I need you to design the robot half of a tool changer: the plate that stays bolted to the wrist while the robot swaps grippers and welding guns by itself. It's for car-parts shops that still change tools with spanners and stop the line to do it. We'd build about 1,000 a year. It's a mid-priced product, so cost matters, but not as much as never dropping a tool. The tool half is a later job and will be made to suit yours, with the same outline.

The robot flange is ISO 9409-1-125-6-M10: six M10 on a 125 mm circle, an 80 mm centring recess and a 10 mm dowel. Tools weigh up to 130 kg and load the joint with up to 650 N·m, tilting or twisting, hard stops included. Keep it under 5 kg, at most 65 mm from robot face to tool face, and inside a 240 mm circle with its own wires (customers' hoses and plugs don't count). The wrist has air at 5.5 to 7 bar, and 24 V. Eight air lines must cross to the tool, at least 7 mm clear all the way, with Rc 3/8 threads for the hoses. Leave two opposite flat sides for our bolt-on signal and fluid modules, which take M4 screws to the module drawing.

A parked tool may be 2 mm short of touching and 1 mm off sideways, and the changer has to pull it home. If the air fails, the tool stays on. The controller needs to know when a tool is in reach, when it's locked and when it's free, and it mustn't be left thinking it's locked after missing the tool. Expect oil mist, and a million changes with regular greasing. Every unit gets a full-pressure test on the bench before it ships. Sensors and the air seals between the plates must be changeable without opening the lock.

**Design reasoning**

## How hard the plates must be pulled together

Three things try to open the joint. A 130 kg tool hangs with 1.28 kN. Eight air seals about 12 mm across at 7 bar push with 8 × 113 mm² × 0.7 MPa = 0.63 kN. The 650 N·m tilts the tool about the edge of the contact face.

That edge decides the layout. The two module flats bring the body's rim in to 76.5 mm from the axis, or 75.3 mm inside its chamfer. Tilting there needs 650 / 0.0753 = 8.6 kN, so the clamp must reach about 10.5 kN at 5.5 bar.

## Six balls, a cam and an air piston

Air is already at the wrist. A motor and screw would have to make the same thrust in the same height and bring a drive with them, so I use a double-acting piston. It drives a cam that pushes balls out of a fixed cage, under a hardened race in the tool plate.

An 84 mm bore gives 0.55 × 5,542 mm² = 3.05 kN. The cam's locking taper is 8° to the axis and the tool's race will slope 35° to its face. With greased friction of 0.1, the outward force is 3.05 / tan(8° + 5.7°) = 12.5 kN. The pull is then (12.5 − 0.3) / (tan 40.7° + 0.1) = 12.7 kN, and I count on 12 kN after seal drag. A 63 mm bore would give 56% of that, under 7 kN, and the joint would open.

At 7 bar each of the six 14.288 mm balls presses on the cam with about 2.7 kN, a contact pressure near 5.5 GPa. With three balls it would be near 7 GPa. Even with six, cam and cage must be hardened, so both are stainless 440C.

To close a 2 mm gap, the balls first meet the edge of the race at about 52°. Lifting 1.28 kN then takes 1.28 × tan 58° = 2.0 kN outward. On a steeper first taper of 22° that is about 1.2 kN of thrust, with friction in the balls' holes, well within 3.05 kN.

## Keeping the tool when the air fails

With no air, the load pushes the balls inward and they push the cam back. A spring could hold it. In the worst frictionless case it needs 10.5 × tan 35° × tan 8° = 1.0 kN. But the piston's 18.6 mm and its 18 mm stroke fill the whole cylinder, so a spring would add height or hollow out the piston.

Instead, a 5° reverse taper lies between the first taper and the locking taper. The cam can slip back only into the neck. To go further, it would have to push the balls about 0.13 mm outward against the loaded race. The price is slack: the balls come in by about 0.45 mm, so the plates can part by 0.45 × tan 35° = 0.3 mm.

## Where the tool rests, and what takes the twist

If the tool rested on the cage's flange, 53.5 mm in radius, the clamp left after weight and air, 10.1 kN, would resist only 540 N·m. So flange and pin collars sit 0.3 mm below the body's face, and the tool bears on the body alone.

Two pins 144 mm apart take the twist, 650 / 0.144 = 4.5 kN each, or up to 5.2 kN with half the tool's weight sideways. A ground 13 mm shank, 20 mm long, carries this in the aluminium at a peak of about 160 MPa. The set screw below only keeps the pin in.

The pins stand 31 mm high against the cage's 25 mm, so they enter first. They narrow to 10.5 mm, which leaves 1.1 mm all round in a 12.7 mm bushing.

## A body that is also cylinder and manifold

The body is 7075-T6, 188 mm across, 153 mm over the flats and 55 mm thick. It holds about 0.8 litre of metal, so in steel it alone would weigh over 6 kg.

The bore runs through it. The cage's floor closes the tool end and a cover closes the robot end. The robot's flange could back up a thin cover, but then the unit could not be tested on the bench. This cover holds 4.4 kN at 7 bar by itself, 365 N on each of twelve M3 screws. It also carries the 80 mm centring boss.

Each hose port meets an 8 mm riser behind its thread. A rubber bushing on top stands 3.6 mm proud, and 2.8 mm deep pockets in the tool plate will squeeze its lip by 0.8 mm.

## Three signals, and how a missed tool shows

In oil mist I choose inductive sensors. A flat one in the tool face sees a target on the tool. Two M5 barrels look at the piston through the cylinder wall.

The lower one is placed to see the piston's rim only for the first 0.6 mm of stroke, while the balls can go flush. The upper one is placed to see the top land from 13.5 to 17 mm. A caught tool stops the piston near 15 mm. With no tool it runs on to 18 mm, where the sensor faces a plastic guide band and should drop out. The controller must therefore wait for a steady signal.

Both barrels are preset in one carrier that comes off as a unit.

## How each piece is made at 1,000 a year

The body is turned from bar, milled, drilled in a jig, anodised and laser-marked. A casting would still need nearly every face machined, and its pores would lie between air passages. Bore and cage recess are cut in one chucking so that the stem runs true.

Cage, cam and pins are turned, vacuum hardened and ground where they fit, so they have rounded roots and grinding stock. Piston and cover are turned in 7075-T6, with their fitting diameters cut in one holding. The carrier is milled from 6061-T6 flat bar. The bushings, 8,000 a year, are compression moulded in NBR with the parting line away from the lip.

Balls, O-rings, guide band, screws, sensors, cable tie mounts and the valve that goes in the box are bought.

## Putting it together

The cage goes into the body with its O-rings and twelve M6 screws. The piston enters from the robot side, stem first. The balls are loaded from inside the cage and held outward while the cam drops between them onto the stem. A pin spanner holds the piston while the M10 cam screw is tightened. Then come the rear O-ring and cover, the pins, the bushings, the preset sensor carrier, the flat sensor and its lead.

## Check against the brief

- **Tool of 130 kg, pulled in from 2 mm:** met by calculation for a tool whose weight hangs on the axis, 1.2 kN needed of 3.05 kN. With the weight off to one side, to be tested.
- **650 N·m tilting:** missed if the grease runs low, otherwise to be tested. With friction at 0.1 the face opens at 10.1 × 75.3 = 760 N·m, less the push of the squeezed rubber. The plate is rated for this brief's 1.28 kN and 650 N·m and no more: at 1,500 N and 780 N·m it would open. If friction rises to 0.15, it opens near 500 N·m, which is too little. The joint depends on its grease. Before release the cam's locking taper must therefore be made slimmer than 8°, worked out so that at 0.15 the clamp still reaches 10.5 kN plus the push of the rubber, where it now gives about 8.5 kN. That presses the balls harder on the cam, so more than six may be needed, and the same wear then moves the piston further, so the lock sensor's range must be set anew.
- **650 N·m twisting:** met; with the tool's weight sideways as well, about 280 MPa in the pins, which yield near 1,900 MPa, and 160 MPa in the body, which yields near 500 MPa.
- **1 mm sideways:** met by geometry, 1.1 mm at the pins' noses, if the rack lets the tool shift.
- **Tool stays on without air:** to be tested; by geometry the neck holds it, with 0.3 mm of slack.
- **Mass:** met on estimate, about 4 kg of the 5 kg allowed.
- **Height:** met, 55 mm against 65 mm.
- **240 mm circle:** met; the flat sensor's lead is the outermost point, about 107 mm from the axis, and is exposed there, so it needs a guard within the circle.
- **Robot flange:** met. Centring passes through the cover's fit as well as the boss, which adds 0.04 to 0.11 mm of play.
- **Eight lines, 7 mm clear:** met for flow; the smallest bore is 8 mm, though the air steps 2.25 mm sideways under each bushing. The straight opening there is 6.9 mm wide, but the 4.5 mm high room below the bushing lets a 7 mm ball through. There are no check valves, so the valves must shut the lines off before a change.
- **Module sides:** twelve M4 holes on each flat; their places are to be checked against the module drawing.
- **Signals:** to be tested. The lock and unlock sensors' faces are 5 mm wide, more than the edges they must tell apart, so the switching points may shift. With no tool, 1.5 mm of the lock sensor's face still overlaps the top land and may falsely report a lock. Before release it needs a smaller sensor and a longer stroke past the lock, as the band's groove is only 4 mm wide. The flat sensor must see a tool through 2.5 mm; its range is still to be fixed.
- **Oil mist and a million changes:** to be tested, but not with this cam. At 5.5 GPa the balls will mark the cam, as ISO 76 allows them only 4.2 GPa on hardened steel. It must first get hollow tracks that fit the balls, and a key to keep it from turning.
- **Bench test at 7 bar:** met by calculation, as even a class 8.8 cover screw holds over 2 kN against its 365 N; leakage to be tested.
- **Service:** met; bushings and sensors come off from outside. The flat sensor's lead is tied in the robot face, so for that one the plate must come off the wrist.
- **Cost:** not costed; to be worked out for 1,000 a year before release.

One more trade-off: the plate has no hand release. A manual override on the valve would free the tool without power, but under a hanging tool it could drop 130 kg on someone. So each plate ships with a valve that has no override, and whose two coils leave it where it was when the power fails. The manual lets the controller power the unlocking coil by itself only when the tool's own place in the rack reports it seated. Silent sensors don't prove that the plate is empty, as a cut cable silences them too. After a missed tool, someone must therefore look at the plate and confirm at the controller that it holds no tool before the coil is powered.

Without air, a jacking screw in the tool plate must push the cam back, with the tool parked. Without power it does the same, once the air is shut off and vented. Under a hanging tool the screw could drop it too, and it can't tell where the tool is. A warning to park the tool before turning it is therefore laser-marked on the body's round side, above the row of five hose ports, and printed in the manual.

The model doesn't yet have the slimmer locking taper called for above: it still has 8°, six balls and the old lock sensor range. The valve, the marked warning, the cam's tracks and key, the smaller lock sensor with its longer stroke and the lead's guard aren't in it yet either.

design.py (build123d, millimetres) builds the pieces and their assembly, and ends with product, the parts list, where each made piece names the folder of its shop programs. Its other words: bodies: what moves as one, the first standing still; joins: how the copies of a body hold; joints: a tree, each at 0 in the pose drawn; holds_by: the pair that keeps a setting, or hand, or load; flexible: thin and springy; stops: copies that meet at the end of a range; followers: pushed along until they touch; cables: drawn only; order: each copy with the way it comes from, and how far; show: about six seconds of the product at work; stands: false if it is held, hung or bolted down; mounted: what a wall, door or bench holds; pushed: stays until it is moved on; part_of: the larger machine; carries: the load of its use; yearly: how many are made in a year; spec: the ratings, loads, sizes and flows of such a product; aside: pushed off its place meanwhile; harnesses: wires and cables with their ends, holds and runs, cut to length; tolerances: datums, sizes and fits that matter, by piece. Part 1 of 2:

FILE: design.py
"""Master plate of a pneumatic robot tool changer, tool side up and unlocked."""
from math import cos, hypot, pi, radians, sin, tan

from build123d import *


# Threads: major diameter, pitch, tap drill
M3, M4, M6, M10 = (3, 0.5, 2.5), (4, 0.7, 3.3), (6, 1, 5), (10, 1.5, 8.5)
M5_FINE = (5, 0.5, 4.5)
PIPE_1_8, PIPE_3_8 = (9.73, 0.907, 8.55), (16.66, 1.337, 14.95)  # Rc 1/8 and Rc 3/8, ISO 7-1: tapers that seal in the thread
M3_HOLE, FLAT_HEAD_D, FLAT_SCREW_L = 3.4, 6.72, 10  # countersunk screws, ISO 10642
RUN_OUT = 3  # pitches drilled beyond a blind thread

# Body
BODY_D, BODY_H, FLATS, BODY_CHAMFER = 188, 55, 153, 1.2
RECESS_D, REGISTER_D, RECESS_DEPTH = 109, 107.5, 12  # the register stays clear of the mounting screws' heads
SEAT_Z = BODY_H - RECESS_DEPTH
FACE_SET_BACK = 0.3  # the tool plate bears on the body, never on the coupling's flange or the pins' collars
LEAD_IN, EDGE, SMALL_R = 0.6, 0.3, 0.5

# Cylinder: cover and coupling each enter it with a spigot, round which the O-ring lies
BORE, RELIEF_D, RELIEF_ZS, RAMP_L = 84, 85, (9.5, 38), 1.5
FACE_RING, GLAND_D, GLAND_DEPTH, SPIGOT_D, SPIGOT_H = (85, 1.5), 89.2, 1.15, RELIEF_D - 0.2, 1.5
COVER_D, COVER_Z, COVER_PLAY, COVER_PCD = 105, 3.4, 0.04, 95.5
COVER_SET_BACK = 0.1  # the body bears on the robot's flange, never the cover
COVER_T = COVER_Z - COVER_SET_BACK
FOOT_Z, FLOOR_Z = COVER_Z + SPIGOT_H, SEAT_Z - SPIGOT_H

# Robot face, ISO 9409-1-125-6-M10: the cover's boss centres it, and one dowel, in either hole, sets its angle
MOUNT_PCD, MOUNT_ANGLE, MOUNT_D, MOUNT_CBORE, MOUNT_CBORE_DEPTH, WINDOW_W = 125, 30, 11, 17.5, 13.5, 10
BOSS_D, BOSS_H, DOWEL_D, DOWEL_DEPTH, DOWEL_ANGLES = 80, 5, 10, 12, (120, 300)

# Air: each pass-through line as the angle of its port and of its bushing
LINES = [(30, 28), (46.5, 46.5), *[(180 + 18.5 * k,) * 2 for k in range(-2, 3)], (-30, -28)]
BUSHING_PCD, PORT_Z, DRIVE_ANGLE, LOCK_Z, UNLOCK_Z = 163, BODY_H / 2, -43, 8.5, 37
PORT_THREAD_L, PORT_DEPTH, DRIVE_THREAD_L = 10.4, 19, 8.5
RISER_D, RISER_PCD = 8, 158.5  # each riser lies behind its port's thread
DRIVE_AIM = -40  # the ducts pass between two screws
DUCT_D, DUCT_L, DUCT_ZS = 4.5, 53, (7.8, 38.7)
PLUG_AT, PLUG_L = (-13, 64), 5  # its hole is blind

# Module flats: holes as (x, z), mirrored in x
MODULE_HOLES = [(side * x, z) for side in (-1, 1)
                for x, z in ((25, 50.5), (25, 41.5), (25, 32.5), (43, 18), (43, 35), (42, 45))]
SMALL_THREAD_L = 8
LABEL_W, LABEL_H, LABEL_R, LABEL_DEPTH = 22.5, 28.5, 2, 0.5

# Sensor pocket, measured across its own axis, and cable channel
POCKET_ANGLE, POCKET_BACK, POCKET_LEFT, POCKET_RIGHT, POCKET_H, POCKET_R, POCKET_CHAMFER = 6, 57, -31, 17.5, 42, 6.5, 1
ENTRY_H, CHANNEL_NOSE_R = 18, 3.5
CHANNEL_H, CHANNEL_BEND_R, ENTRY_END, ENTRY_R = 16, 12, (71, 32), 5.5  # lower under the ports
CHANNEL_MOUTH = [(69.5, 21), (95, 21), (95, 35), (79, 33)]
CHANNEL_RUN = [(77, 42.5), (60.5, 59), (31, 59), (31, 80), (19, 80), (19, 47), (55.5, 47), (66, 36.5)]
SENSOR_HOLE_D, SENSOR_ZS = 5.2, (8, 36.5)

# Cable tie mounts: one on the sensor carrier, and two in the channel as (x, y, heading)
TIE_L, TIE_W, TIE_H, TIE_SLOT_X, TIE_SLOT, TIE_THREAD_L = 14, 8, 4, 6.5, (3, 1.5), 7
CARRIER_TIE_X, CHANNEL_TIES = 7.5, [(62, 49, -45), (25, 66, 90)]

# Ready-to-lock sensor and its slot
READY_X, READY_L, READY_W, READY_H, READY_SCREW_X = 62.5, 28, 8, 5.5, 81.5
READY_TAIL_L, READY_TAIL_W, READY_EYE_X, READY_EYE_D, GROMMET_L, LEAD_D = 3.5, 5.4, 3.2, 4.6, 0.8, 3
SLOT_W, SLOT_DEPTH, FLARE_X, FLARE_R = 8.6, 5.8, 75, 4
NOTCH_W, NOTCH_X, CROSS_X, CROSS_L = 3.5, 91, 62, 14
SLOT_Z = BODY_H - SLOT_DEPTH

# Male coupling, from its seat upward
CLOCK = 24  # angle of the first ball and screw
FLANGE_D, FLANGE_H, PILOT_D, PILOT_H = 107, RECESS_DEPTH - FACE_SET_BACK, REGISTER_D - 0.04, 5
PILOT_END, REGISTER_H = PILOT_H + (PILOT_D - FLANGE_D) / 2, PILOT_H - (RECESS_D - REGISTER_D) / 2
CAGE_D, CAGE_MOUTH, CAGE_TOP, CAGE_CHAMFER, ROOT_R = 76.2, 58.5, RECESS_DEPTH + 25, 2.6, 0.8
CAGE_BORE, FLOOR_T = 56.2, 5  # under the balls the bore guides the cam and takes its side load
FLOOR_TOP = FLOOR_T - SPIGOT_H
STEM_BORE, STEM_RING, STEM_GROOVE_D, STEM_GROOVE_W = 16.3, (16, 2), 19.3, 2.6  # only the seal touches the stem
SCREW_PCD, SCREWS, SCREW_L, SCREW_HOLE, SCREW_CBORE, SCREW_CBORE_DEPTH, SCREW_GAP = 97.6, 12, 20, 6.6, 10.5, 6.2, 6
SCREW_THREAD_L = 16
FLANGE_HOLES = [(4.2, 49.8, (15, 105, 195, 285)), (4.6, 48.5, (-39.5, -20.5))]  # diameter, radius, angles
BALL_D, BALLS, BALL_Z, BALL_HOLE = 14.288, 6, RECESS_DEPTH + 12.5, 14.5
MOUTH_D, LIP_TAPER, BALL_OUT = 13.6, 14, 35.5  # a cone behind each mouth stops the ball at this radius
LIP_R = BALL_OUT + (BALL_D / cos(radians(LIP_TAPER)) - BALL_HOLE) / 2 / tan(radians(LIP_TAPER))
LIP_L = (BALL_HOLE - MOUTH_D) / 2 / tan(radians(LIP_TAPER))
BALL_IN = (CAGE_D - BALL_D) / 2
BALL_TRAVEL = BALL_OUT - BALL_IN
BALL_PLAY = 1.1  # from flush to the nose of the withdrawn cam

# Cam, from its underside upward. The tool plate's race slopes 35 degrees to its face and is tight at 15 of stroke;
# without air, a jacking screw in that plate's centre pushes the cam back by its screw's head
CAM_H, NOSE_R, NOSE_Z, CAM_CBORE, CAM_FLOOR, CAM_HOLE = 16, 25, 15.4, 35.5, 5, 10.5
CAM_D = CAGE_BORE - 0.08  # passes between the balls when they are held outward
FIRST_TAPER, REVERSE_TAPER, LOCK_TAPER = 22, 5, 8  # degrees to the axis
NOSE_CHAMFER, CREST_R, CREST_ROUND, REVERSE_L = 0.7, 27.3, 1, 2.2
SOCKET_D, SOCKET_DEPTH, VENT_D, VENT_PCD, VENT_ANGLE = 16, 2, 4, 27, 45
CAM_Z = FLOOR_Z + FLOOR_T + 0.5
LIFT_R, LIFT_Z = NOSE_R + NOSE_CHAMFER, NOSE_Z - NOSE_CHAMFER
CREST_Z = LIFT_Z - (CREST_R - LIFT_R) / tan(radians(FIRST_TAPER))
NECK_R, NECK_Z = CREST_R - REVERSE_L * tan(radians(REVERSE_TAPER)), CREST_Z - REVERSE_L
SKIRT_Z = NECK_Z - (CAM_D / 2 - NECK_R) / tan(radians(LOCK_TAPER))
CAM_SCREW_L, WASHER_D, WASHER_T = 25, 20, 2

# Piston, from its foot upward
STROKE, PISTON_D, STEM_D, HUB_D, FOOT_D = 18, BORE - 0.4, SOCKET_D - 0.06, 26, 68
UNLOCKED_TO = 0.6  # the rim faces the unlock sensor only while the balls can go flush
LOCKED_FROM, LOCKED_TO = 13.5, 17  # the top land faces the lock sensor only while the locking taper clamps
PISTON_RING, PISTON_GROOVE_D, PISTON_GROOVE_W, STEM_THREAD_L = (79, 3), 79.1, 4, 22
BAND_D, BAND_T, BAND_W, BAND_GAP, BAND_GROOVE_W, MIDDLE_LAND = BORE - 0.1, 1.55, 3.9, 2, 4, 1
STEM_LEAD_W, STEM_LEAD_L = 0.5, 1
SPANNER_D, SPANNER_DEPTH, SPANNER_PCD = 5, 6, 50  # hold it while the cam screw is tightened
PISTON_H = FLOOR_Z - FOOT_Z - STROKE
RIM_ZS = [z - FOOT_Z - stroke for z, stroke in zip(SENSOR_ZS, (UNLOCKED_TO, LOCKED_FROM))]
BAND_Z = SENSOR_ZS[1] - FOOT_Z - LOCKED_TO - BAND_GROOVE_W / 2
SEAL_Z = BAND_Z - MIDDLE_LAND - (BAND_GROOVE_W + PISTON_GROOVE_W) / 2
STEM_TOP = CAM_Z + SOCKET_DEPTH - FOOT_Z

# Alignment pins, from the tool face
PIN_PCD, PIN_ANGLE, PIN_SEAT_D, COLLAR_D, COLLAR_H = 144, -54, 22.2, 21.8, 3
PIN_D, PIN_NECK_D, PIN_NECK_Z, PIN_BAND, PIN_NOSE_R, PIN_NOSE_Z, KEY_HOLE = 12.7, 12.2, 4.5, (5, 7.5), 5.25, 26, 3.7
SHANK_BORE, SHANK_L = 13, 20  # the shank takes the side load; the set screw only keeps the pin in
SHANK_D, SHANK_END, SHANK_BORE_L = SHANK_BORE - 0.01, -COLLAR_H - SHANK_L, SHANK_L + 0.5
SHANK_LEAD_IN = 1  # clears the round root under the collar
STUD_L, STUD_IN_PIN, STUD_THREAD_L = 20, 10, 12

# Port bushings, from the tool face: radius and height of flange and lip. The tool plate's pockets, 21 x 2.8 deep, squeeze the lip
BUSHING_CROWN = [(10, 0), (10, 0.4), (8.7, 1.7), (7.2, 1.7), (6, 3.6)]
BUSHING_BORE, BUSHING_LIP_R = 10.3, 0.4
BUSHING_SEAT_D, BUSHING_SEAT_DEPTH, BUSHING_SHANK_D, BUSHING_SHANK_L = 14, 10, 14.7, 5.5

# Sensor carrier, and the unlock (lower) and lock (upper) sensors, preset on a gauge and sealed in its threads
CARRIER_T, CARRIER_W, CARRIER_H, TONGUE_W, TONGUE_H, CARRIER_R = 7, 30, 32, 12, 39, 3.5
CARRIER_Z, SENSOR_PITCH = sum(SENSOR_ZS) / 2, SENSOR_ZS[1] - SENSOR_ZS[0]
CARRIER_SCREW_PITCH, CARRIER_SCREW_L, CARRIER_THREAD_L = 10, 12, 6
SENSOR_RING, SENSOR_RECESS_D, SENSOR_RECESS_DEPTH = (5, 1.5), 8.6, 1.15
SENSOR_GAP = 0.5  # to the piston: the faces lie behind the cylinder's wall
SENSOR_L, BARREL_L, SLEEVE_D, CONNECTOR_D, CONNECTOR_ZS, CONNECTOR_BORE = 41, 28, 6.7, 8, (35, 38.5), 5.2
NUT_FLATS, NUT_H = 8, 2.5


def polar(r, angle):
    return r * cos(radians(angle)), r * sin(radians(angle))


def radial(r, angle, z, aim=None):
    """An upright plane at this place that faces outward, or along aim."""
    aim = angle if aim is None else aim
    return Plane((*polar(r, angle), z), x_dir=polar(1, aim + 90), z_dir=polar(1, aim))


def circle_of(pcd, count, start=0):
    return [polar(pcd / 2, start + 360 * k / count) for k in range(count)]


def at_height(z, places):
    return [Pos(x, y, z) for x, y in places]


def from_below(z, places):
    return [place * Rot(180, 0, 0) for place in at_height(z, places)]


FACE = Pos(0, 0, BOSS_H)  # heights count from the robot face, and the boss stands under it
MOUNTS = circle_of(MOUNT_PCD, 6, MOUNT_ANGLE)
DOWELS = [polar(MOUNT_PCD / 2, angle) for angle in DOWEL_ANGLES]
COUPLING_SCREWS = circle_of(SCREW_PCD, SCREWS, CLOCK)
COVER_SCREWS = circle_of(COVER_PCD, SCREWS, CLOCK)
PINS = circle_of(PIN_PCD, 2, PIN_ANGLE)
BUSHINGS = [polar(BUSHING_PCD / 2, angle) for _, angle in LINES]
RISERS = [polar(RISER_PCD / 2, angle) for _, angle in LINES]
PORTS = [radial(BODY_D / 2, angle, PORT_Z) for angle, _ in LINES]
DRIVE_PORTS = [radial(BODY_D / 2, DRIVE_ANGLE, z, DRIVE_AIM) for z in (LOCK_Z, UNLOCK_Z)]
DUCTS = [radial(BODY_D / 2, DRIVE_ANGLE, z, DRIVE_AIM) for z in DUCT_ZS]
POCKET_WALL = radial(POCKET_BACK, POCKET_ANGLE, 0)
SENSORS = [(0, side * SENSOR_PITCH / 2) for side in (-1, 1)]
CARRIER_SCREWS = [(0, side * CARRIER_SCREW_PITCH / 2) for side in (-1, 1)]
CARRIER_TIES = [(side * CARRIER_TIE_X, 0) for side in (-1, 1)]
TIES = [POCKET_WALL * Pos(-CARRIER_TIE_X, CARRIER_Z, CARRIER_T) * Rot(0, 0, 180),
        *[Location((x, y, CHANNEL_H), heading) * Rot(180, 0, 0) for x, y, heading in CHANNEL_TIES]]
VENTS = circle_of(VENT_PCD, 2, VENT_ANGLE)
BALL_ANGLES = [CLOCK + 360 * k / BALLS for k in range(BALLS)]


def drill_depth(thread, length):
    return length + RUN_OUT * thread[1]


def tapped_hole(thread, length):
    Hole(thread[0] / 2, length)
    Hole(thread[2] / 2, drill_depth(thread, length))


def corners(sketch, *places):
    return [sketch.vertices().sort_by_distance(place)[0] for place in places]


def pocket_section():
    with BuildSketch() as pocket:
        with Locations((POCKET_LEFT, POCKET_H)):
            RectangleRounded(POCKET_RIGHT - POCKET_LEFT, BODY_H, POCKET_R, align=(Align.MIN, Align.MAX))
    return pocket.sketch


def body_plan():
    with BuildSketch() as plan:
        Circle(BODY_D / 2)
        Rectangle(2 * BODY_D, FLATS, mode=Mode.INTERSECT)
    return plan.sketch


def pocketed_plan():
    with BuildSketch() as plan:
        add(body_plan())
        with Locations(Rot(0, 0, POCKET_ANGLE) * Pos(POCKET_BACK, POCKET_LEFT)):
            Rectangle(BODY_D, POCKET_RIGHT - POCKET_LEFT, align=Align.MIN, mode=Mode.SUBTRACT)
    return plan.sketch


def entry_plan():
    """The cable channel's entry, beside the sensor pocket."""
    with BuildSketch() as plan:
        add(pocketed_plan())
        Polygon(*CHANNEL_MOUTH[:3], ENTRY_END, align=None, mode=Mode.SUBTRACT)
        fillet(corners(plan, ENTRY_END), ENTRY_R)
        fillet(corners(plan, CHANNEL_MOUTH[2], (BODY_D / 2, POCKET_LEFT)), CHANNEL_NOSE_R)
    return plan.sketch


def robot_face_plan():
    """The cable channel runs from the sensor pocket, round a mounting hole, to flat A."""
    with BuildSketch() as plan:
        add(pocketed_plan())
        Polygon(*CHANNEL_MOUTH, *CHANNEL_RUN, align=None, mode=Mode.SUBTRACT)
        fillet(corners(plan, *[place for place in CHANNEL_RUN if place[1] < FLATS / 2]), CHANNEL_BEND_R)
        fillet(corners(plan, CHANNEL_MOUTH[0], *CHANNEL_MOUTH[2:], (BODY_D / 2, POCKET_LEFT)), CHANNEL_NOSE_R)
    return plan.sketch


def slot_plan():
    """The seat of the ready-to-lock sensor, flared on one side for its lead."""
    start, end = CROSS_X - NOTCH_W / 2, BODY_D / 2 + SLOT_W
    with BuildSketch() as slot:
        Polygon((start, -SLOT_W / 2), (FLARE_X, -SLOT_W / 2), (end, FLARE_X - end - SLOT_W / 2),
                (end, SLOT_W / 2), (start, SLOT_W / 2), align=None)
        fillet(corners(slot, (FLARE_X, -SLOT_W / 2)), FLARE_R)
    return slot.sketch


def make_body():
    with BuildPart() as body:
        with BuildSketch():
            add(body_plan())
        extrude(amount=BODY_H)
        chamfer(body.edges().group_by(Axis.Z)[-1], BODY_CHAMFER)

        # Sensor pocket and cable channel
        with BuildSketch(POCKET_WALL):
            add(pocket_section())
        extrude(amount=BODY_D / 2, mode=Mode.SUBTRACT)
        mouth = body.edges(Select.LAST).filter_by_position(Axis.X, FLATS / 2, BODY_D)
        chamfer(mouth.filter_by(lambda e: e.center().Z > 1 and hypot(e.center().X, e.center().Y) > BODY_D / 2 - 1),
                POCKET_CHAMFER)
        for plan, height in ((entry_plan(), ENTRY_H), (robot_face_plan(), CHANNEL_H)):
            with BuildSketch():
                Circle(BODY_D)
                add(plan, mode=Mode.SUBTRACT)
            extrude(amount=height, mode=Mode.SUBTRACT)
        with Locations(POCKET_WALL * Pos(0, CARRIER_Z)):
            with Locations(SENSORS):
                Hole(SENSOR_HOLE_D / 2, POCKET_BACK - BORE / 2 + 1)
            with Locations(CARRIER_SCREWS):
                tapped_hole(M3, CARRIER_THREAD_L)
        with Locations(TIES[1:]):
            tapped_hole(M3, TIE_THREAD_L)

        # Cylinder, relieved at both ends, between the recesses of cover and coupling
        with BuildSketch(Plane.XZ):
            low, high = RELIEF_ZS
            Polygon((0, 0), (COVER_D / 2, 0), (COVER_D / 2, COVER_Z), (RELIEF_D / 2, COVER_Z), (RELIEF_D / 2, low),
                    (BORE / 2, low + RAMP_L), (BORE / 2, high - RAMP_L), (RELIEF_D / 2, high), (RELIEF_D / 2, SEAT_Z),
                    (REGISTER_D / 2, SEAT_Z), (REGISTER_D / 2, SEAT_Z + REGISTER_H), (RECESS_D / 2, SEAT_Z + PILOT_H),
                    (RECESS_D / 2, BODY_H), (0, BODY_H), align=None)
            with Locations([(GLAND_D / 4, z) for z in (COVER_Z, SEAT_Z)]):
                Rectangle(GLAND_D / 2, 2 * GLAND_DEPTH)
        revolve(axis=Axis.Z, mode=Mode.SUBTRACT)
        with Locations(at_height(SEAT_Z, COUPLING_SCREWS)):
            tapped_hole(M6, SCREW_THREAD_L)
        with Locations(from_below(COVER_Z, COVER_SCREWS)):
            tapped_hole(M3, SMALL_THREAD_L)

        # Mounting holes; their counterbores open into the recess
        with Locations(at_height(BODY_H, MOUNTS)):
            CounterBoreHole(MOUNT_D / 2, MOUNT_CBORE / 2, MOUNT_CBORE_DEPTH)
        with BuildSketch(Plane.XY.offset(BODY_H)):
            with PolarLocations(RECESS_D / 2, len(MOUNTS), MOUNT_ANGLE):
                Rectangle(WINDOW_W, WINDOW_W)
        extrude(amount=-RECESS_DEPTH, mode=Mode.SUBTRACT)
        with Locations(from_below(0, DOWELS)):
            Hole(DOWEL_D / 2, DOWEL_DEPTH)

        # Pin seats and plug
        with Locations(at_height(BODY_H, PINS)):
            Hole(PIN_SEAT_D / 2, COLLAR_H)
        with Locations(at_height(BODY_H - COLLAR_H, PINS)):
            CounterSinkHole(SHANK_BORE / 2, SHANK_BORE / 2 + SHANK_LEAD_IN, SHANK_BORE_L, 90)
            tapped_hole(M6, SHANK_BORE_L + STUD_THREAD_L)
        with Locations((*PLUG_AT, BODY_H)):
            tapped_hole(M4, SMALL_THREAD_L)

        # Air passages
        with Locations(at_height(BODY_H, BUSHINGS)):
            Hole(BUSHING_SEAT_D / 2, BUSHING_SEAT_DEPTH)
        with Locations(at_height(BODY_H, RISERS)):
            Hole(RISER_D / 2, BODY_H - PORT_Z)
        with Locations(PORTS):
            CounterBoreHole(PIPE_3_8[2] / 2, PIPE_3_8[0] / 2, PORT_THREAD_L, PORT_DEPTH)
        with Locations(DRIVE_PORTS):
            tapped_hole(PIPE_1_8, DRIVE_THREAD_L)
        with Locations(DUCTS):
            Hole(DUCT_D / 2, DUCT_L)

        # Sensor slot, with a corner relief and a notch in its ledge
        with BuildSketch(Plane.XY.offset(SLOT_Z)):
            add(slot_plan())
            with Locations((CROSS_X, 0)):
                SlotOverall(CROSS_L, NOTCH_W, rotation=90)
        extrude(amount=SLOT_DEPTH, mode=Mode.SUBTRACT)
        with BuildSketch(Plane.XY.offset(SLOT_Z)):
            SlotCenterPoint((BODY_D / 2, 0), (NOTCH_X, 0), NOTCH_W)
        extrude(amount=POCKET_H - SLOT_Z, mode=Mode.SUBTRACT)
        with Locations((READY_SCREW_X, 0, SLOT_Z)):
            Hole(M3[0] / 2, SLOT_Z - POCKET_H)

        # Module flats; flat A has the holes of flat B
        with Locations([radial(FLATS / 2, angle, 0) for angle in (90, -90)]):
            with Locations(MODULE_HOLES):
                tapped_hole(M4, SMALL_THREAD_L)
        with BuildSketch(radial(FLATS / 2, -90, BODY_H / 2)):
            RectangleRounded(LABEL_W, LABEL_H, LABEL_R)
        extrude(amount=-LABEL_DEPTH, mode=Mode.SUBTRACT)
    return body.part


def screw_seat():
    """A counterbore that opens through the flange's rim, with a round root for the quench."""
    with BuildPart() as seat:
        with BuildSketch():
            Circle(SCREW_CBORE / 2)
            Rectangle(SCREW_CBORE, SCREW_GAP, align=(Align.MIN, Align.CENTER))
        extrude(amount=-SCREW_CBORE_DEPTH)
        fillet(seat.edges().group_by(Axis.Z)[0], SMALL_R)
    return seat.part


def ball_hole():
    """Along z, from where it starts to narrow toward its outer mouth."""
    with BuildPart() as hole:
        with BuildSketch(Plane.XZ):
            Polygon((0, -BALL_D), (BALL_HOLE / 2, -BALL_D), (BALL_HOLE / 2, 0), (MOUTH_D / 2, LIP_L),
                    (MOUTH_D / 2, 2 * LIP_L), (0, 2 * LIP_L), align=None)
        revolve(axis=Axis.Z)
    return hole.part


def make_male_coupling():
    stem_hole = [(STEM_BORE / 2, FLOOR_TOP), (STEM_BORE / 2, -SPIGOT_H)]
    with BuildPart() as coupling:
        with BuildSketch(Plane.XZ) as section:
            Polygon(*stem_hole, (SPIGOT_D / 2, -SPIGOT_H), (SPIGOT_D / 2, 0), (PILOT_D / 2, 0), (PILOT_D / 2, PILOT_H),
                    (FLANGE_D / 2, PILOT_END), (FLANGE_D / 2, FLANGE_H), (CAGE_D / 2, FLANGE_H), (CAGE_D / 2, CAGE_TOP),
                    (CAGE_MOUTH / 2, CAGE_TOP), (CAGE_BORE / 2, BALL_Z), (CAGE_BORE / 2, FLOOR_TOP), align=None)
            chamfer(corners(section, (CAGE_D / 2, CAGE_TOP)), CAGE_CHAMFER)
            chamfer(corners(section, (PILOT_D / 2, 0)), LEAD_IN)
            chamfer(corners(section, *stem_hole, (SPIGOT_D / 2, -SPIGOT_H)), EDGE)
            fillet(corners(section, (CAGE_D / 2, FLANGE_H)), ROOT_R)
            fillet(corners(section, (CAGE_BORE / 2, FLOOR_TOP), (SPIGOT_D / 2, 0)), SMALL_R)
            with Locations((0, FLOOR_TOP - FLOOR_T / 2)):
                RectangleRounded(STEM_GROOVE_D, STEM_GROOVE_W, SMALL_R, mode=Mode.SUBTRACT)
        revolve(axis=Axis.Z)
        with Locations([radial(LIP_R, angle - CLOCK, BALL_Z) for angle in BALL_ANGLES]):
            add(ball_hole(), mode=Mode.SUBTRACT)

        # Flange
        with Locations((0, 0, FLANGE_H)), PolarLocations(SCREW_PCD / 2, SCREWS):
            Hole(SCREW_HOLE / 2)
            add(screw_seat(), mode=Mode.SUBTRACT)
        for d, r, angles in FLANGE_HOLES:
            with Locations(at_height(FLANGE_H, [polar(r, angle) for angle in angles])):
                Hole(d / 2)
    return coupling.part


def cam_section():
    """From the crown down: first taper, crest, reverse taper that holds the tool without air, locking taper, guiding skirt."""
    with BuildSketch() as section:
        Polygon((0, SOCKET_DEPTH), (SOCKET_D / 2, SOCKET_DEPTH), (SOCKET_D / 2, 0), (CAM_D / 2, 0),
                (CAM_D / 2, SKIRT_Z), (NECK_R, NECK_Z), (CREST_R, CREST_Z), (LIFT_R, LIFT_Z), (NOSE_R, NOSE_Z),
                (CAM_CBORE / 2, CAM_H), (CAM_CBORE / 2, CAM_FLOOR), (0, CAM_FLOOR), align=None)
        chamfer(corners(section, (CAM_D / 2, 0)), EDGE)
        fillet(corners(section, (CREST_R, CREST_Z), (LIFT_R, LIFT_Z)), CREST_ROUND)
        fillet(corners(section, (CAM_CBORE / 2, CAM_FLOOR)), ROOT_R)
        fillet(corners(section, (SOCKET_D / 2, SOCKET_DEPTH)), SMALL_R)
    return section.sketch


def make_cam():
    with BuildPart() as cam:
        with BuildSketch(Plane.XZ):
            add(cam_section())
        revolve(axis=Axis.Z)
        Hole(CAM_HOLE / 2)
        with Locations(VENTS):  # they vent the room under the cam, and take a pin spanner
            Hole(VENT_D / 2)
    return cam.part


def make_piston():
    """Foot and hub are its stops. With no tool caught, the top land runs past the lock sensor, which then faces the plastic band."""
    rim, root = [(PISTON_D / 2, z) for z in RIM_ZS], (FOOT_D / 2, RIM_ZS[0])
    with BuildPart() as piston:
        with BuildSketch(Plane.XZ) as section:
            Polygon((0, 0), (FOOT_D / 2, 0), root, *rim, (HUB_D / 2, RIM_ZS[1]), (HUB_D / 2, PISTON_H), (STEM_D / 2, PISTON_H),
                    (STEM_D / 2, STEM_TOP - STEM_LEAD_L), (STEM_D / 2 - STEM_LEAD_W, STEM_TOP), (0, STEM_TOP), align=None)
            chamfer(corners(section, (FOOT_D / 2, 0), *rim), EDGE)
            fillet(corners(section, root), ROOT_R)
            with Locations((PISTON_D / 2, SEAL_Z)):
                Rectangle(PISTON_D - PISTON_GROOVE_D, PISTON_GROOVE_W, mode=Mode.SUBTRACT)
            with Locations((BAND_D / 2, BAND_Z)):
                Rectangle(2 * BAND_T, BAND_GROOVE_W, mode=Mode.SUBTRACT)
        revolve(axis=Axis.Z)
        with Locations((0, 0, STEM_TOP)):
            tapped_hole(M10, STEM_THREAD_L)
        with Locations(from_below(0, circle_of(SPANNER_PCD, 2))):
            Hole(SPANNER_D / 2, SPANNER_DEPTH)
    return piston.part


def make_cover():
    """The cylinder's end cap, with the outer face of its flange at z = 0; it holds the air without any backing."""
    rim, low, top = (COVER_D - COVER_PLAY) / 2, -COVER_SET_BACK - BOSS_H, COVER_T + SPIGOT_H
    with BuildPart() as cover:
        with BuildSketch(Plane.XZ) as section:
            Polygon((0, low), (BOSS_D / 2, low), (BOSS_D / 2, 0), (rim, 0), (rim, COVER_T), (SPIGOT_D / 2, COVER_T),
                    (SPIGOT_D / 2, top), (0, top), align=None)
            chamfer(corners(section, (BOSS_D / 2, low), (rim, COVER_T)), LEAD_IN)
            chamfer(corners(section, (SPIGOT_D / 2, top)), EDGE)
        revolve(axis=Axis.Z)
        with Locations(from_below(0, COVER_SCREWS)):
            CounterSinkHole(M3_HOLE / 2, FLAT_HEAD_D / 2, counter_sink_angle=90)
    return cover.part


def make_alignment_pin():
    with BuildPart() as pin:
        with BuildSketch(Plane.XZ) as section:
            with BuildLine():
                flank = Polyline((0, PIN_NOSE_Z + PIN_NOSE_R), (0, SHANK_END), (SHANK_D / 2, SHANK_END), (SHANK_D / 2, -COLLAR_H),
                                 (COLLAR_D / 2, -COLLAR_H), (COLLAR_D / 2, -FACE_SET_BACK), (PIN_NECK_D / 2, -FACE_SET_BACK),
                                 (PIN_NECK_D / 2, PIN_NECK_Z), (PIN_D / 2, PIN_BAND[0]), (PIN_D / 2, PIN_BAND[1]), (PIN_NOSE_R, PIN_NOSE_Z))
                RadiusArc(flank @ 1, flank @ 0, -PIN_NOSE_R)
            make_face()
            fillet(corners(section, (PIN_NECK_D / 2, -FACE_SET_BACK), (SHANK_D / 2, -COLLAR_H)), ROOT_R)
            chamfer(corners(section, (SHANK_D / 2, SHANK_END)), LEAD_IN)
        revolve(axis=Axis.Z)
        with Locations(from_below(SHANK_END, [(0, 0)])):
            tapped_hole(M6, STUD_THREAD_L)
            Hole(KEY_HOLE / 2)  # a 3 mm key reaches the set screw through the nose
    return pin.part


def make_port_bushing():
    with BuildPart() as bushing:
        with BuildSketch(Plane.XZ) as section:
            Polygon((BUSHING_BORE / 2, -BUSHING_SHANK_L), (BUSHING_SHANK_D / 2, -BUSHING_SHANK_L), (BUSHING_SHANK_D / 2, 0),
                    *BUSHING_CROWN, (BUSHING_BORE / 2, BUSHING_CROWN[-1][1]), align=None)
            chamfer(corners(section, (BUSHING_SHANK_D / 2, -BUSHING_SHANK_L)), LEAD_IN)
            fillet(section.vertices().group_by(Axis.Y)[-1], BUSHING_LIP_R)
        revolve(axis=Axis.Z)
    return bushing.part


def carrier_plan():
    with BuildSketch() as plan:
        shoulder = TONGUE_W / 2 + (TONGUE_H - CARRIER_H) / 2
        Polygon((0, 0), (CARRIER_W / 2, 0), (CARRIER_W / 2, CARRIER_H / 2), (shoulder, CARRIER_H / 2),
                (TONGUE_W / 2, TONGUE_H / 2), (0, TONGUE_H / 2), align=None)
        mirror(about=Plane.YZ)
        mirror(about=Plane.XZ)
        fillet([v for v in plan.vertices() if abs(v.X) < CARRIER_W / 2 - 1], CARRIER_R)
    return plan.sketch


def make_sensor_carrier():
    """Its sealing face is up."""
    with BuildPart() as carrier:
        extrude(carrier_plan(), CARRIER_T, dir=(0, 0, -1))
        with Locations(SENSORS):
            CounterBoreHole(M5_FINE[0] / 2, SENSOR_RECESS_D / 2, SENSOR_RECESS_DEPTH)
        with Locations(CARRIER_SCREWS):
            Hole(M3_HOLE / 2)
        with Locations(CARRIER_TIES):
            Hole(M3[0] / 2)
    return carrier.part


def make_piston_sensor():
    """M5 barrel, sensing face at z = 0, with an M8 three-pin plug to IEC 61076-2-104."""
    with BuildPart() as sensor:
        with BuildSketch(Plane.XZ):
            barrel, sleeve, (start, end) = M5_FINE[0] / 2, SLEEVE_D / 2, CONNECTOR_ZS
            Polygon((0, 0), (barrel, 0), (barrel, BARREL_L), (sleeve, BARREL_L + LEAD_IN), (sleeve, start - LEAD_IN),
                    (CONNECTOR_D / 2, start), (CONNECTOR_D / 2, end), (sleeve, end + LEAD_IN), (sleeve, SENSOR_L),
                    (CONNECTOR_BORE / 2, SENSOR_L), (CONNECTOR_BORE / 2, start), (0, start), align=None)
        revolve(axis=Axis.Z)
        with BuildSketch(Plane.XY.offset(start)):
            with PolarLocations(1.7, 3, 0, 270):
                Circle(0.5)
        extrude(amount=SENSOR_L - start - LEAD_IN)
    return sensor.part


def make_ready_sensor():
    with BuildPart() as sensor:
        with BuildSketch():
            Polygon((0, 0), (READY_L, 0), (READY_L, READY_TAIL_W / 2), (READY_L - READY_TAIL_L, READY_W / 2),
                    (0, READY_W / 2), align=None)
            mirror(about=Plane.XZ)
        extrude(amount=READY_H, dir=(0, 0, 1))
        with Locations((READY_SCREW_X - READY_X, 0, READY_H)):
            CounterSinkHole(M3_HOLE / 2, FLAT_HEAD_D / 2, counter_sink_angle=90)
        with Locations((READY_EYE_X, 0, READY_H)):
            Hole(READY_EYE_D / 2, 0.2)  # sensing face
        with BuildSketch(radial(READY_L, 0, READY_H / 2)):
            Circle(LEAD_D / 2)
        extrude(amount=GROMMET_L)
    return sensor.part


def make_tie_mount():
    with BuildPart() as mount:
        with Locations((-TIE_W / 2, 0)):
            Box(TIE_L, TIE_W, TIE_H, align=(Align.MIN, Align.CENTER, Align.MIN))
        with Locations((TIE_SLOT_X, 0)):
            Box(TIE_SLOT[0], TIE_W, 2 * TIE_SLOT[1], mode=Mode.SUBTRACT)
        with Locations((0, 0, TIE_H)):
            CounterSinkHole(M3_HOLE / 2, FLAT_HEAD_D / 2, counter_sink_angle=90)
    return mount.part


def hex_socket(z, key, depth):
    extrude(Pos(0, 0, z) * key_section(key), -depth, mode=Mode.SUBTRACT)


def key_section(across_flats):
    with BuildSketch() as key:
        RegularPolygon(across_flats / 2, 6, major_radius=False)
    return key.sketch


def make_cap_screw(d, length, head_d, head_h, key):
    with BuildPart() as screw:
        with BuildSketch(Plane.XZ) as section:
            Polygon((0, -length), (d / 2, -length), (d / 2, 0), (head_d / 2, 0), (head_d / 2, head_h), (0, head_h), align=None)
            chamfer(corners(section, (d / 2, -length), (head_d / 2, head_h)), head_h / 10)
            chamfer(corners(section, (head_d / 2, 0)), head_h / 20)
        revolve(axis=Axis.Z)
        hex_socket(head_h, key, 0.55 * head_h)
    return screw.part


def make_flat_screw():
    with BuildPart() as screw:
        with BuildSketch(Plane.XZ):
            r = M3[0] / 2
            Polygon((0, -FLAT_SCREW_L), (r, -FLAT_SCREW_L), (r, r - FLAT_HEAD_D / 2), (FLAT_HEAD_D / 2, 0), (0, 0), align=None)
        revolve(axis=Axis.Z)
        hex_socket(0, 2, 1.3)
    return screw.part


def make_set_screw(d, length):
    with BuildPart() as screw:
        with BuildSketch():
            Circle(d / 2)
        extrude(amount=-length)
        chamfer(screw.edges().sort_by(Axis.Z)[0], d / 10)
        hex_socket(0, d / 2, 0.39 * length)
    return screw.part


def make_washer():
    with BuildPart() as washer:
        with BuildSketch():
            Circle(WASHER_D / 2)
        extrude(amount=WASHER_T)
        Hole(CAM_HOLE / 2)
    return washer.part


def make_guide_band():
    with BuildPart() as band:
        with BuildSketch():
            Circle(BAND_D / 2)
            Circle(BAND_D / 2 - BAND_T, mode=Mode.SUBTRACT)
            Rectangle(BAND_D, BAND_GAP, align=(Align.MAX, Align.CENTER), mode=Mode.SUBTRACT)
        extrude(amount=BAND_W / 2, both=True)
    return band.part


def make_sensor_nut():
    with BuildPart() as nut:
        extrude(key_section(NUT_FLATS), NUT_H)
        Hole(M5_FINE[0] / 2)
    return nut.part


def make_o_ring(bore, cord):
    with BuildPart() as ring:
        Torus((bore + cord) / 2, cord / 2)
    return ring.part


def make_ball():
    with BuildPart() as ball:
        Sphere(BALL_D / 2)
    return ball.part

if __name__ == "__main__":
    ball, pin, bushing = make_ball(), make_alignment_pin(), make_port_bushing()
    sensor, nut, flat_screw = make_piston_sensor(), make_sensor_nut(), make_flat_screw()
    face_ring, sensor_ring = make_o_ring(*FACE_RING), make_o_ring(*SENSOR_RING)
    coupling_screw, carrier_screw = make_cap_screw(6, SCREW_L, 10, 6, 5), make_cap_screw(3, CARRIER_SCREW_L, 5.5, 3, 2.5)
    stud, tie_mount = make_set_screw(6, STUD_L), make_tie_mount()
    wall = FACE * POCKET_WALL.location * Pos(0, CARRIER_Z)
    assembly = Compound(children=[
        FACE * make_body(),  # Body-1
        FACE * Location((0, 0, SEAT_Z), CLOCK) * make_male_coupling(),  # Male coupling-1
        *[FACE * place * coupling_screw for place in at_height(SEAT_Z + FLANGE_H - SCREW_CBORE_DEPTH, COUPLING_SCREWS)],  # Coupling screw
        *[FACE * Rot(0, 0, angle) * Pos(BALL_IN, 0, SEAT_Z + BALL_Z) * ball for angle in BALL_ANGLES],  # Ball
        FACE * Pos(0, 0, CAM_Z) * make_cam(),  # Cam-1
        FACE * Pos(0, 0, CAM_Z + CAM_FLOOR) * make_washer(),  # Cam washer-1
        FACE * Pos(0, 0, CAM_Z + CAM_FLOOR + WASHER_T) * make_cap_screw(10, CAM_SCREW_L, 16, 6, 7),  # Cam screw-1
        FACE * Pos(0, 0, FOOT_Z) * make_piston(),  # Piston-1
        FACE * Pos(0, 0, FOOT_Z + SEAL_Z) * make_o_ring(*PISTON_RING),  # Piston O-ring-1
        FACE * Pos(0, 0, FOOT_Z + BAND_Z) * make_guide_band(),  # Guide band-1
        FACE * Pos(0, 0, FLOOR_Z + FLOOR_T / 2) * make_o_ring(*STEM_RING),  # Stem O-ring-1
        *[FACE * Pos(0, 0, z) * face_ring for z in (SEAT_Z - GLAND_DEPTH / 2, COVER_Z + GLAND_DEPTH / 2)],  # Face O-ring
        FACE * Pos(0, 0, COVER_SET_BACK) * make_cover(),  # Cover-1
        *[FACE * place * flat_screw for place in from_below(COVER_SET_BACK, COVER_SCREWS)],  # Cover screw
        *[FACE * place * pin for place in at_height(BODY_H, PINS)],  # Alignment pin
        *[FACE * place * stud for place in at_height(BODY_H + SHANK_END + STUD_IN_PIN, PINS)],  # Pin set screw
        *[FACE * place * bushing for place in at_height(BODY_H, BUSHINGS)],  # Port bushing
        FACE * Pos(*PLUG_AT, BODY_H) * make_set_screw(4, PLUG_L),  # Plug screw-1
        wall * Rot(180, 0, 0) * make_sensor_carrier(),  # Sensor carrier-1
        *[wall * place * carrier_screw for place in at_height(CARRIER_T, CARRIER_SCREWS)],  # Carrier screw
        *[wall * place * sensor for place in at_height(PISTON_D / 2 + SENSOR_GAP - POCKET_BACK, SENSORS)],  # Piston sensor
        *[wall * place * nut for place in at_height(CARRIER_T, SENSORS)],  # Sensor nut
        *[wall * place * sensor_ring for place in at_height(SENSOR_RECESS_DEPTH / 2, SENSORS)],  # Sensor O-ring
        FACE * Pos(READY_X, 0, SLOT_Z) * make_ready_sensor(),  # Ready sensor-1
        FACE * Pos(READY_SCREW_X, 0, SLOT_Z + READY_H) * flat_screw,  # Countersunk screw-1
        *[FACE * place * tie_mount for place in TIES],  # Tie mount
        *[FACE * place * Pos(0, 0, TIE_H) * flat_screw for place in TIES],  # Tie mount screw
    ])


def copies(name, count):
    return [f"{name}-{k + 1}" for k in range(count)]


def o_ring(size):
    return {"bought": "ORING {}x{}".format(*size), "material": "rubber NBR"}


def point(x, y, z):
    return list(FACE.position + (x, y, z))


def tie(k):
    mount = Plane(TIES[k - 1])
    lead = mount.from_local_coords((TIE_SLOT_X, 0, TIE_H + LEAD_D / 2))
    return {"tie": f"Tie mount-{k}", "at": point(*lead), "along": list(mount.x_dir)}


def air(port, out, bore):
    return {"of": "air", "bar": MOST_BAR, "in": point(*port.offset(-3).origin), "out": point(*out), "bore": bore}


RATED_BAR, MOST_BAR, PAYLOAD_N, CLAMP_N, TORQUE_NM = 5.5, 7, 1280, 12000, 650
PISTON_N = round(RATED_BAR / 10 * pi * BORE**2 / 4)
UP, DOWN, OUTWARD, INWARD = [0, 0, 1], [0, 0, -1], list(POCKET_WALL.z_dir), list(-POCKET_WALL.z_dir)
BALL_WAYS = {k + 1: polar(1, angle) for k, angle in enumerate(BALL_ANGLES)}
LEAD_X, LEAD_Z = READY_X + READY_L + GROMMET_L, SLOT_Z + READY_H / 2
LEAD_LOOP = [point(104, 0, LEAD_Z), point(104, -19, 36), point(72, -20, CARRIER_Z)]
RUN_Z = CHANNEL_H - TIE_H - LEAD_D / 2
BLUE = "#2b6680 paint"  # the screws are sold with a blue anti-corrosion coating

product = {
    "name": "Robot tool changer master plate",
    "yearly": 1000,
    "part_of": "industrial robot",
    "stands": False,
    "mounted": ["Body-1"],
    "pieces": {
        "Body": {"folder": "body", "material": "aluminium 7075-T6", "finish": "#c47a14 anodised aluminium"},
        "Male coupling": {"folder": "male_coupling", "material": "stainless steel 440C", "finish": "stainless steel"},
        "Cam": {"folder": "cam", "material": "stainless steel 440C", "finish": "stainless steel"},
        "Piston": {"folder": "piston", "material": "aluminium 7075-T6", "finish": "grey anodised aluminium"},
        "Cover": {"folder": "cover", "material": "aluminium 7075-T6", "finish": "anodised aluminium"},
        "Alignment pin": {"folder": "alignment_pin", "material": "stainless steel 440C", "finish": "stainless steel"},
        "Port bushing": {"folder": "port_bushing", "material": "rubber NBR", "finish": "black rubber"},
        "Sensor carrier": {"folder": "sensor_carrier", "material": "aluminium 6061-T6", "finish": "dark grey anodised aluminium",
                           "threads": [{"male": False, "d": M5_FINE[0], "pitch": M5_FINE[1],
                                        "from": [x, y, -SENSOR_RECESS_DEPTH], "to": [x, y, -CARRIER_T]} for x, y in SENSORS]},
        "Ball": {"bought": f"BALL {BALL_D}", "finish": "chrome"},
        "Coupling screw": {"bought": f"ISO4762 M6x{SCREW_L}", "finish": BLUE},
        "Carrier screw": {"bought": f"ISO4762 M3x{CARRIER_SCREW_L}", "finish": BLUE},
        "Countersunk screw": {"bought": f"ISO10642 M3x{FLAT_SCREW_L}", "finish": BLUE},
        "Cover screw": {"bought": f"ISO10642 M3x{FLAT_SCREW_L}", "finish": BLUE},
        "Tie mount screw": {"bought": f"ISO10642 M3x{FLAT_SCREW_L}", "finish": BLUE},
        "Tie mount": {"bought": f"screw-fixed cable tie mount {TIE_L} x {TIE_W}", "material": "PA6", "finish": "black plastic"},
        "Guide band": {"bought": f"piston guide band {BAND_W} x {BAND_T} for bore {BORE}", "material": "acetal (POM)",
                       "finish": "white plastic", "flexible": True},
        "Cam screw": {"bought": f"low-head socket screw DIN 7984 M10x{CAM_SCREW_L}, with thread lock",
                      "material": "steel", "finish": BLUE,
                      "threads": [{"male": True, "d": M10[0], "pitch": M10[1], "from": [0, 0, 0], "to": [0, 0, -CAM_SCREW_L]}]},
        "Cam washer": {"bought": "ISO7089 M10"},
        "Pin set screw": {"bought": f"ISO4026 M6x{STUD_L}"},
        "Plug screw": {"bought": f"ISO4026 M4x{PLUG_L}", "finish": "stainless steel"},
        "Sensor nut": {"bought": "ISO4035 M5x0.5"},
        "Piston O-ring": o_ring(PISTON_RING),
        "Stem O-ring": o_ring(STEM_RING),
        "Face O-ring": o_ring(FACE_RING),
        "Sensor O-ring": o_ring(SENSOR_RING),
        "Piston sensor": {"bought": "inductive proximity sensor M5x0.5, all metals 1 mm, face tight to 10 bar, PNP, 24 V 0.3 W, M8 3-pin connector",
                          "material": "stainless steel", "finish": "stainless steel", "grams": 6,
                          "threads": [{"male": True, "d": M5_FINE[0], "pitch": M5_FINE[1],
                                       "from": [0, 0, 0], "to": [0, 0, BARREL_L]},
                                      {"male": True, "d": CONNECTOR_D, "pitch": 1,
                                       "from": [0, 0, CONNECTOR_ZS[0]], "to": [0, 0, CONNECTOR_ZS[1]]}]},
        "Ready sensor": {"bought": "inductive proximity sensor, flat pack 28 x 8 x 5.5, PNP, 24 V 0.3 W, with lead",
                         "material": "PBT-GF30", "finish": "grey plastic", "grams": 3},
    },
    "bodies": {
        "body": ["Body-1"],
        "piston": ["Piston-1", "Piston O-ring-1", "Guide band-1", "Cam-1", "Cam washer-1", "Cam screw-1"],
        **{f"ball {k}": [f"Ball-{k}"] for k in BALL_WAYS},
    },
    # The glue is anaerobic: retainer in the pins, sealant on the sensors. All other screws have thread lock
    "joins": [*[[bushing, "Body-1", "press"] for bushing in copies("Port bushing", len(LINES))],
              *[[f"Pin set screw-{k}", f"Alignment pin-{k}", "glue"] for k in (1, 2)],
              *[[sensor, "Sensor carrier-1", "glue"] for sensor in copies("Piston sensor", 2)]],
    # Air holds the piston; with a tool on, it stalls on the locking taper short of its stop. The balls also roll
    "joints": [
        {"name": "lock", "type": "slide", "on": "body", "moves": "piston", "at": point(0, 0, SEAT_Z), "axis": UP,
         "range": [0, STROKE], "holds_by": "load"},
        *[{"name": f"ball {k}", "type": "slide", "on": "body", "moves": f"ball {k}",
           "at": point(BALL_IN * x, BALL_IN * y, SEAT_Z + BALL_Z), "axis": [x, y, 0], "range": [-BALL_PLAY, BALL_TRAVEL]}
          for k, (x, y) in BALL_WAYS.items()],
    ],
    "stops": [
        {"joint": "lock", "at": 0, "between": ["Piston-1", "Cover-1"]},
        {"joint": "lock", "at": STROKE, "between": ["Piston-1", "Male coupling-1"]},
        *[{"joint": f"ball {k}", "at": BALL_TRAVEL, "between": [f"Ball-{k}", "Male coupling-1"]} for k in BALL_WAYS],
    ],
    # The cam pushes the balls out; they stay there until the tool plate's sloping race pushes them back.
    "followers": [{"joint": f"ball {k}", "between": [f"Ball-{k}", "Cam-1"], "pushed": True} for k in BALL_WAYS],
    "order": [
        {"put": ["Body-1"]},
        {"put": ["Face O-ring-1"], "from": UP, "travel": 30},
        {"group": "coupling", "steps": [{"put": ["Male coupling-1"]}, {"put": ["Stem O-ring-1"], "from": DOWN, "travel": 15}]},
        {"put": ["@coupling"], "from": UP, "travel": 30},
        {"put": copies("Coupling screw", SCREWS), "from": UP, "travel": 60},
        {"group": "piston", "steps": [{"put": ["Piston-1"]}, {"put": ["Piston O-ring-1"], "from": DOWN, "travel": 25},
                                      {"put": ["Guide band-1"], "from": UP, "travel": 40}]},
        {"put": ["@piston"], "from": DOWN, "travel": 60},
        *[{"put": [f"Ball-{k}"], "path": [[-BALL_D * x, -BALL_D * y, 0], [0, 0, 30]]} for k, (x, y) in BALL_WAYS.items()],
        {"put": ["Cam-1"], "from": UP, "travel": 45,
         "aside": {f"Ball-{k}": [BALL_TRAVEL * x, BALL_TRAVEL * y, 0] for k, (x, y) in BALL_WAYS.items()}},
        {"put": ["Cam washer-1"], "from": UP, "travel": 40},
        {"put": ["Cam screw-1"], "from": UP, "travel": 60},
        {"put": ["Face O-ring-2"], "from": DOWN, "travel": 15},
        {"put": ["Cover-1"], "from": DOWN, "travel": 15},
        {"put": copies("Cover screw", SCREWS), "from": DOWN, "travel": 20},
        *[step for k in (1, 2) for step in (
            {"group": f"pin {k}", "steps": [{"put": [f"Alignment pin-{k}"]},
                                            {"put": [f"Pin set screw-{k}"], "from": DOWN, "travel": 15}]},
            {"put": [f"@pin {k}"], "from": UP, "travel": 70})],
        {"put": [*copies("Port bushing", len(LINES)), "Plug screw-1"], "from": UP, "travel": 40},
        *[{"group": f"sensor {k}", "steps": [{"put": [f"Piston sensor-{k}"]},
                                             {"put": [f"Sensor nut-{k}"], "from": INWARD, "travel": 35}]} for k in (1, 2)],
        {"group": "sensors", "steps": [
            {"put": ["Sensor carrier-1"]},
            *[{"put": [f"@sensor {k}"], "from": OUTWARD, "travel": 35} for k in (1, 2)],
            {"put": copies("Sensor O-ring", 2), "from": INWARD, "travel": 25}]},
        {"put": ["@sensors"], "from": OUTWARD, "travel": 65},
        {"put": copies("Carrier screw", 2), "from": OUTWARD, "travel": 50},
        {"put": ["Ready sensor-1"], "from": UP, "travel": 40},
        {"put": ["Countersunk screw-1"], "from": UP, "travel": 45},
        *[{"put": [f"{name}-{k}"], "from": way, "travel": 40}
          for k, way in enumerate((OUTWARD, DOWN, DOWN), 1) for name in ("Tie mount", "Tie mount screw")],
    ],
    # The sensor's own lead turns under the ledge and runs along the channel to the module on flat A
    "harnesses": [{
        "name": "Ready sensor lead",
        "ends": {"sensor": {"on": "Ready sensor-1", "by": "lead", "at": point(LEAD_X, 0, LEAD_Z), "out": [1, 0, 0]},
                 "control": {"by": "open", "at": point(CHANNEL_TIES[-1][0], FLATS / 2 + 6, RUN_Z), "out": [0, -1, 0]}},
        "holds": {f"tie {k}": tie(k) for k in (1, 2, 3)},
        "runs": [{"via": ["sensor", 74, *LEAD_LOOP, "tie 1"], "dressed": True},
                 ["tie 1", 57, point(73, 26, 12), "tie 2", 55, point(44, 53, RUN_Z), "tie 3", 10, "control"]],
        "cables": [{"kind": "3x0.08 grey cable", "d": LEAD_D, "from": "sensor", "to": "control",
                    "cores": [["+24V", "1", "1", "brown", 0.1], ["0V", "2", "2", "blue", 0.1], ["READY", "3", "3", "black", 0.1]]}],
    }],
    "show": [{"move": {"lock": STROKE}, "seconds": 3.5}, {"move": {"lock": 0}, "seconds": 2.5}],
    "carries": [{"on": ["Male coupling-1"], "newtons": PAYLOAD_N, "way": UP}],
    "tolerances": {
        "Body": {"general": "ISO 2768-mK", "datums": [[-MOUNT_PCD / 2, 0, BODY_H], [-BORE / 2, 0, CARRIER_Z]],
                 "features": [{"at": [-BORE / 2, 0, CARRIER_Z], "size": "H8", "ra": 0.4},
                              {"at": [-REGISTER_D / 2, 0, SEAT_Z + REGISTER_H / 2], "size": "H7", "position": 0.03},
                              {"at": [-COVER_D / 2, 0, COVER_Z / 2], "size": "H7", "position": 0.05},
                              *[{"at": [*polar(SCREW_PCD / 2, CLOCK + 180 / SCREWS), z], "place": 0.03} for z in (COVER_Z, SEAT_Z)],
                              {"at": [*polar(POCKET_BACK, POCKET_ANGLE), CARRIER_Z], "place": 0.05},
                              *[{"at": [x, y, BODY_H + SHANK_END / 2], "d": SHANK_BORE, "size": "H7", "position": 0.03} for x, y in PINS],
                              *[{"at": [x, y, DOWEL_DEPTH / 2], "size": "H7", "position": 0.05} for x, y in DOWELS]]},
        "Male coupling": {"general": "ISO 2768-mK", "datums": [[GLAND_D / 2, 0, 0], [PILOT_D / 2, 0, PILOT_H / 2]],
                          "features": [{"at": [PILOT_D / 2, 0, PILOT_H / 2], "size": "h6"},
                                       {"at": [CAGE_BORE / 2, 0, FLANGE_H], "size": "H7", "position": 0.02, "ra": 0.4},
                                       {"at": [STEM_BORE / 2, 0, FLOOR_TOP - 2 * EDGE], "size": "H9", "position": 0.08},
                                       *[{"at": [*polar(BALL_IN, angle - CLOCK), BALL_Z], "d": BALL_HOLE, "size": "H10", "position": 0.08}
                                         for angle in BALL_ANGLES]]},
        "Cam": {"general": "ISO 2768-fH", "datums": [[SOCKET_D / 2 - 1, 0, SOCKET_DEPTH], [SOCKET_D / 2, 0, SOCKET_DEPTH / 2]],
                "features": [{"at": [SOCKET_D / 2, 0, SOCKET_DEPTH / 2], "size": "H7"},
                             {"at": [CAM_D / 2, 0, SKIRT_Z / 2], "size": "h6", "position": 0.02, "ra": 0.4}]},
        "Piston": {"general": "ISO 2768-fH", "datums": [[0, 0, 0], [STEM_D / 2, 0, PISTON_H + STROKE / 2]],
                   "features": [{"at": [STEM_D / 2, 0, PISTON_H + STROKE / 2], "size": "h7", "ra": 0.8},
                                *[{"at": [d / 2, 0, z], "size": "h8"}
                                  for d, z in ((PISTON_D, RIM_ZS[1] - 1), (BAND_D - 2 * BAND_T, BAND_Z), (PISTON_GROOVE_D, SEAL_Z))]]},
        "Cover": {"general": "ISO 2768-mK", "datums": [[GLAND_D / 2, 0, COVER_T], [(COVER_D - COVER_PLAY) / 2, 0, COVER_T / 2]],
                  "features": [{"at": [(COVER_D - COVER_PLAY) / 2, 0, COVER_T / 2], "size": "h7"},
                               {"at": [BOSS_D / 2, 0, -BOSS_H / 2], "size": "h7", "position": 0.03},
                               {"at": [SPIGOT_D / 2, 0, 0], "place": 0.04}]},
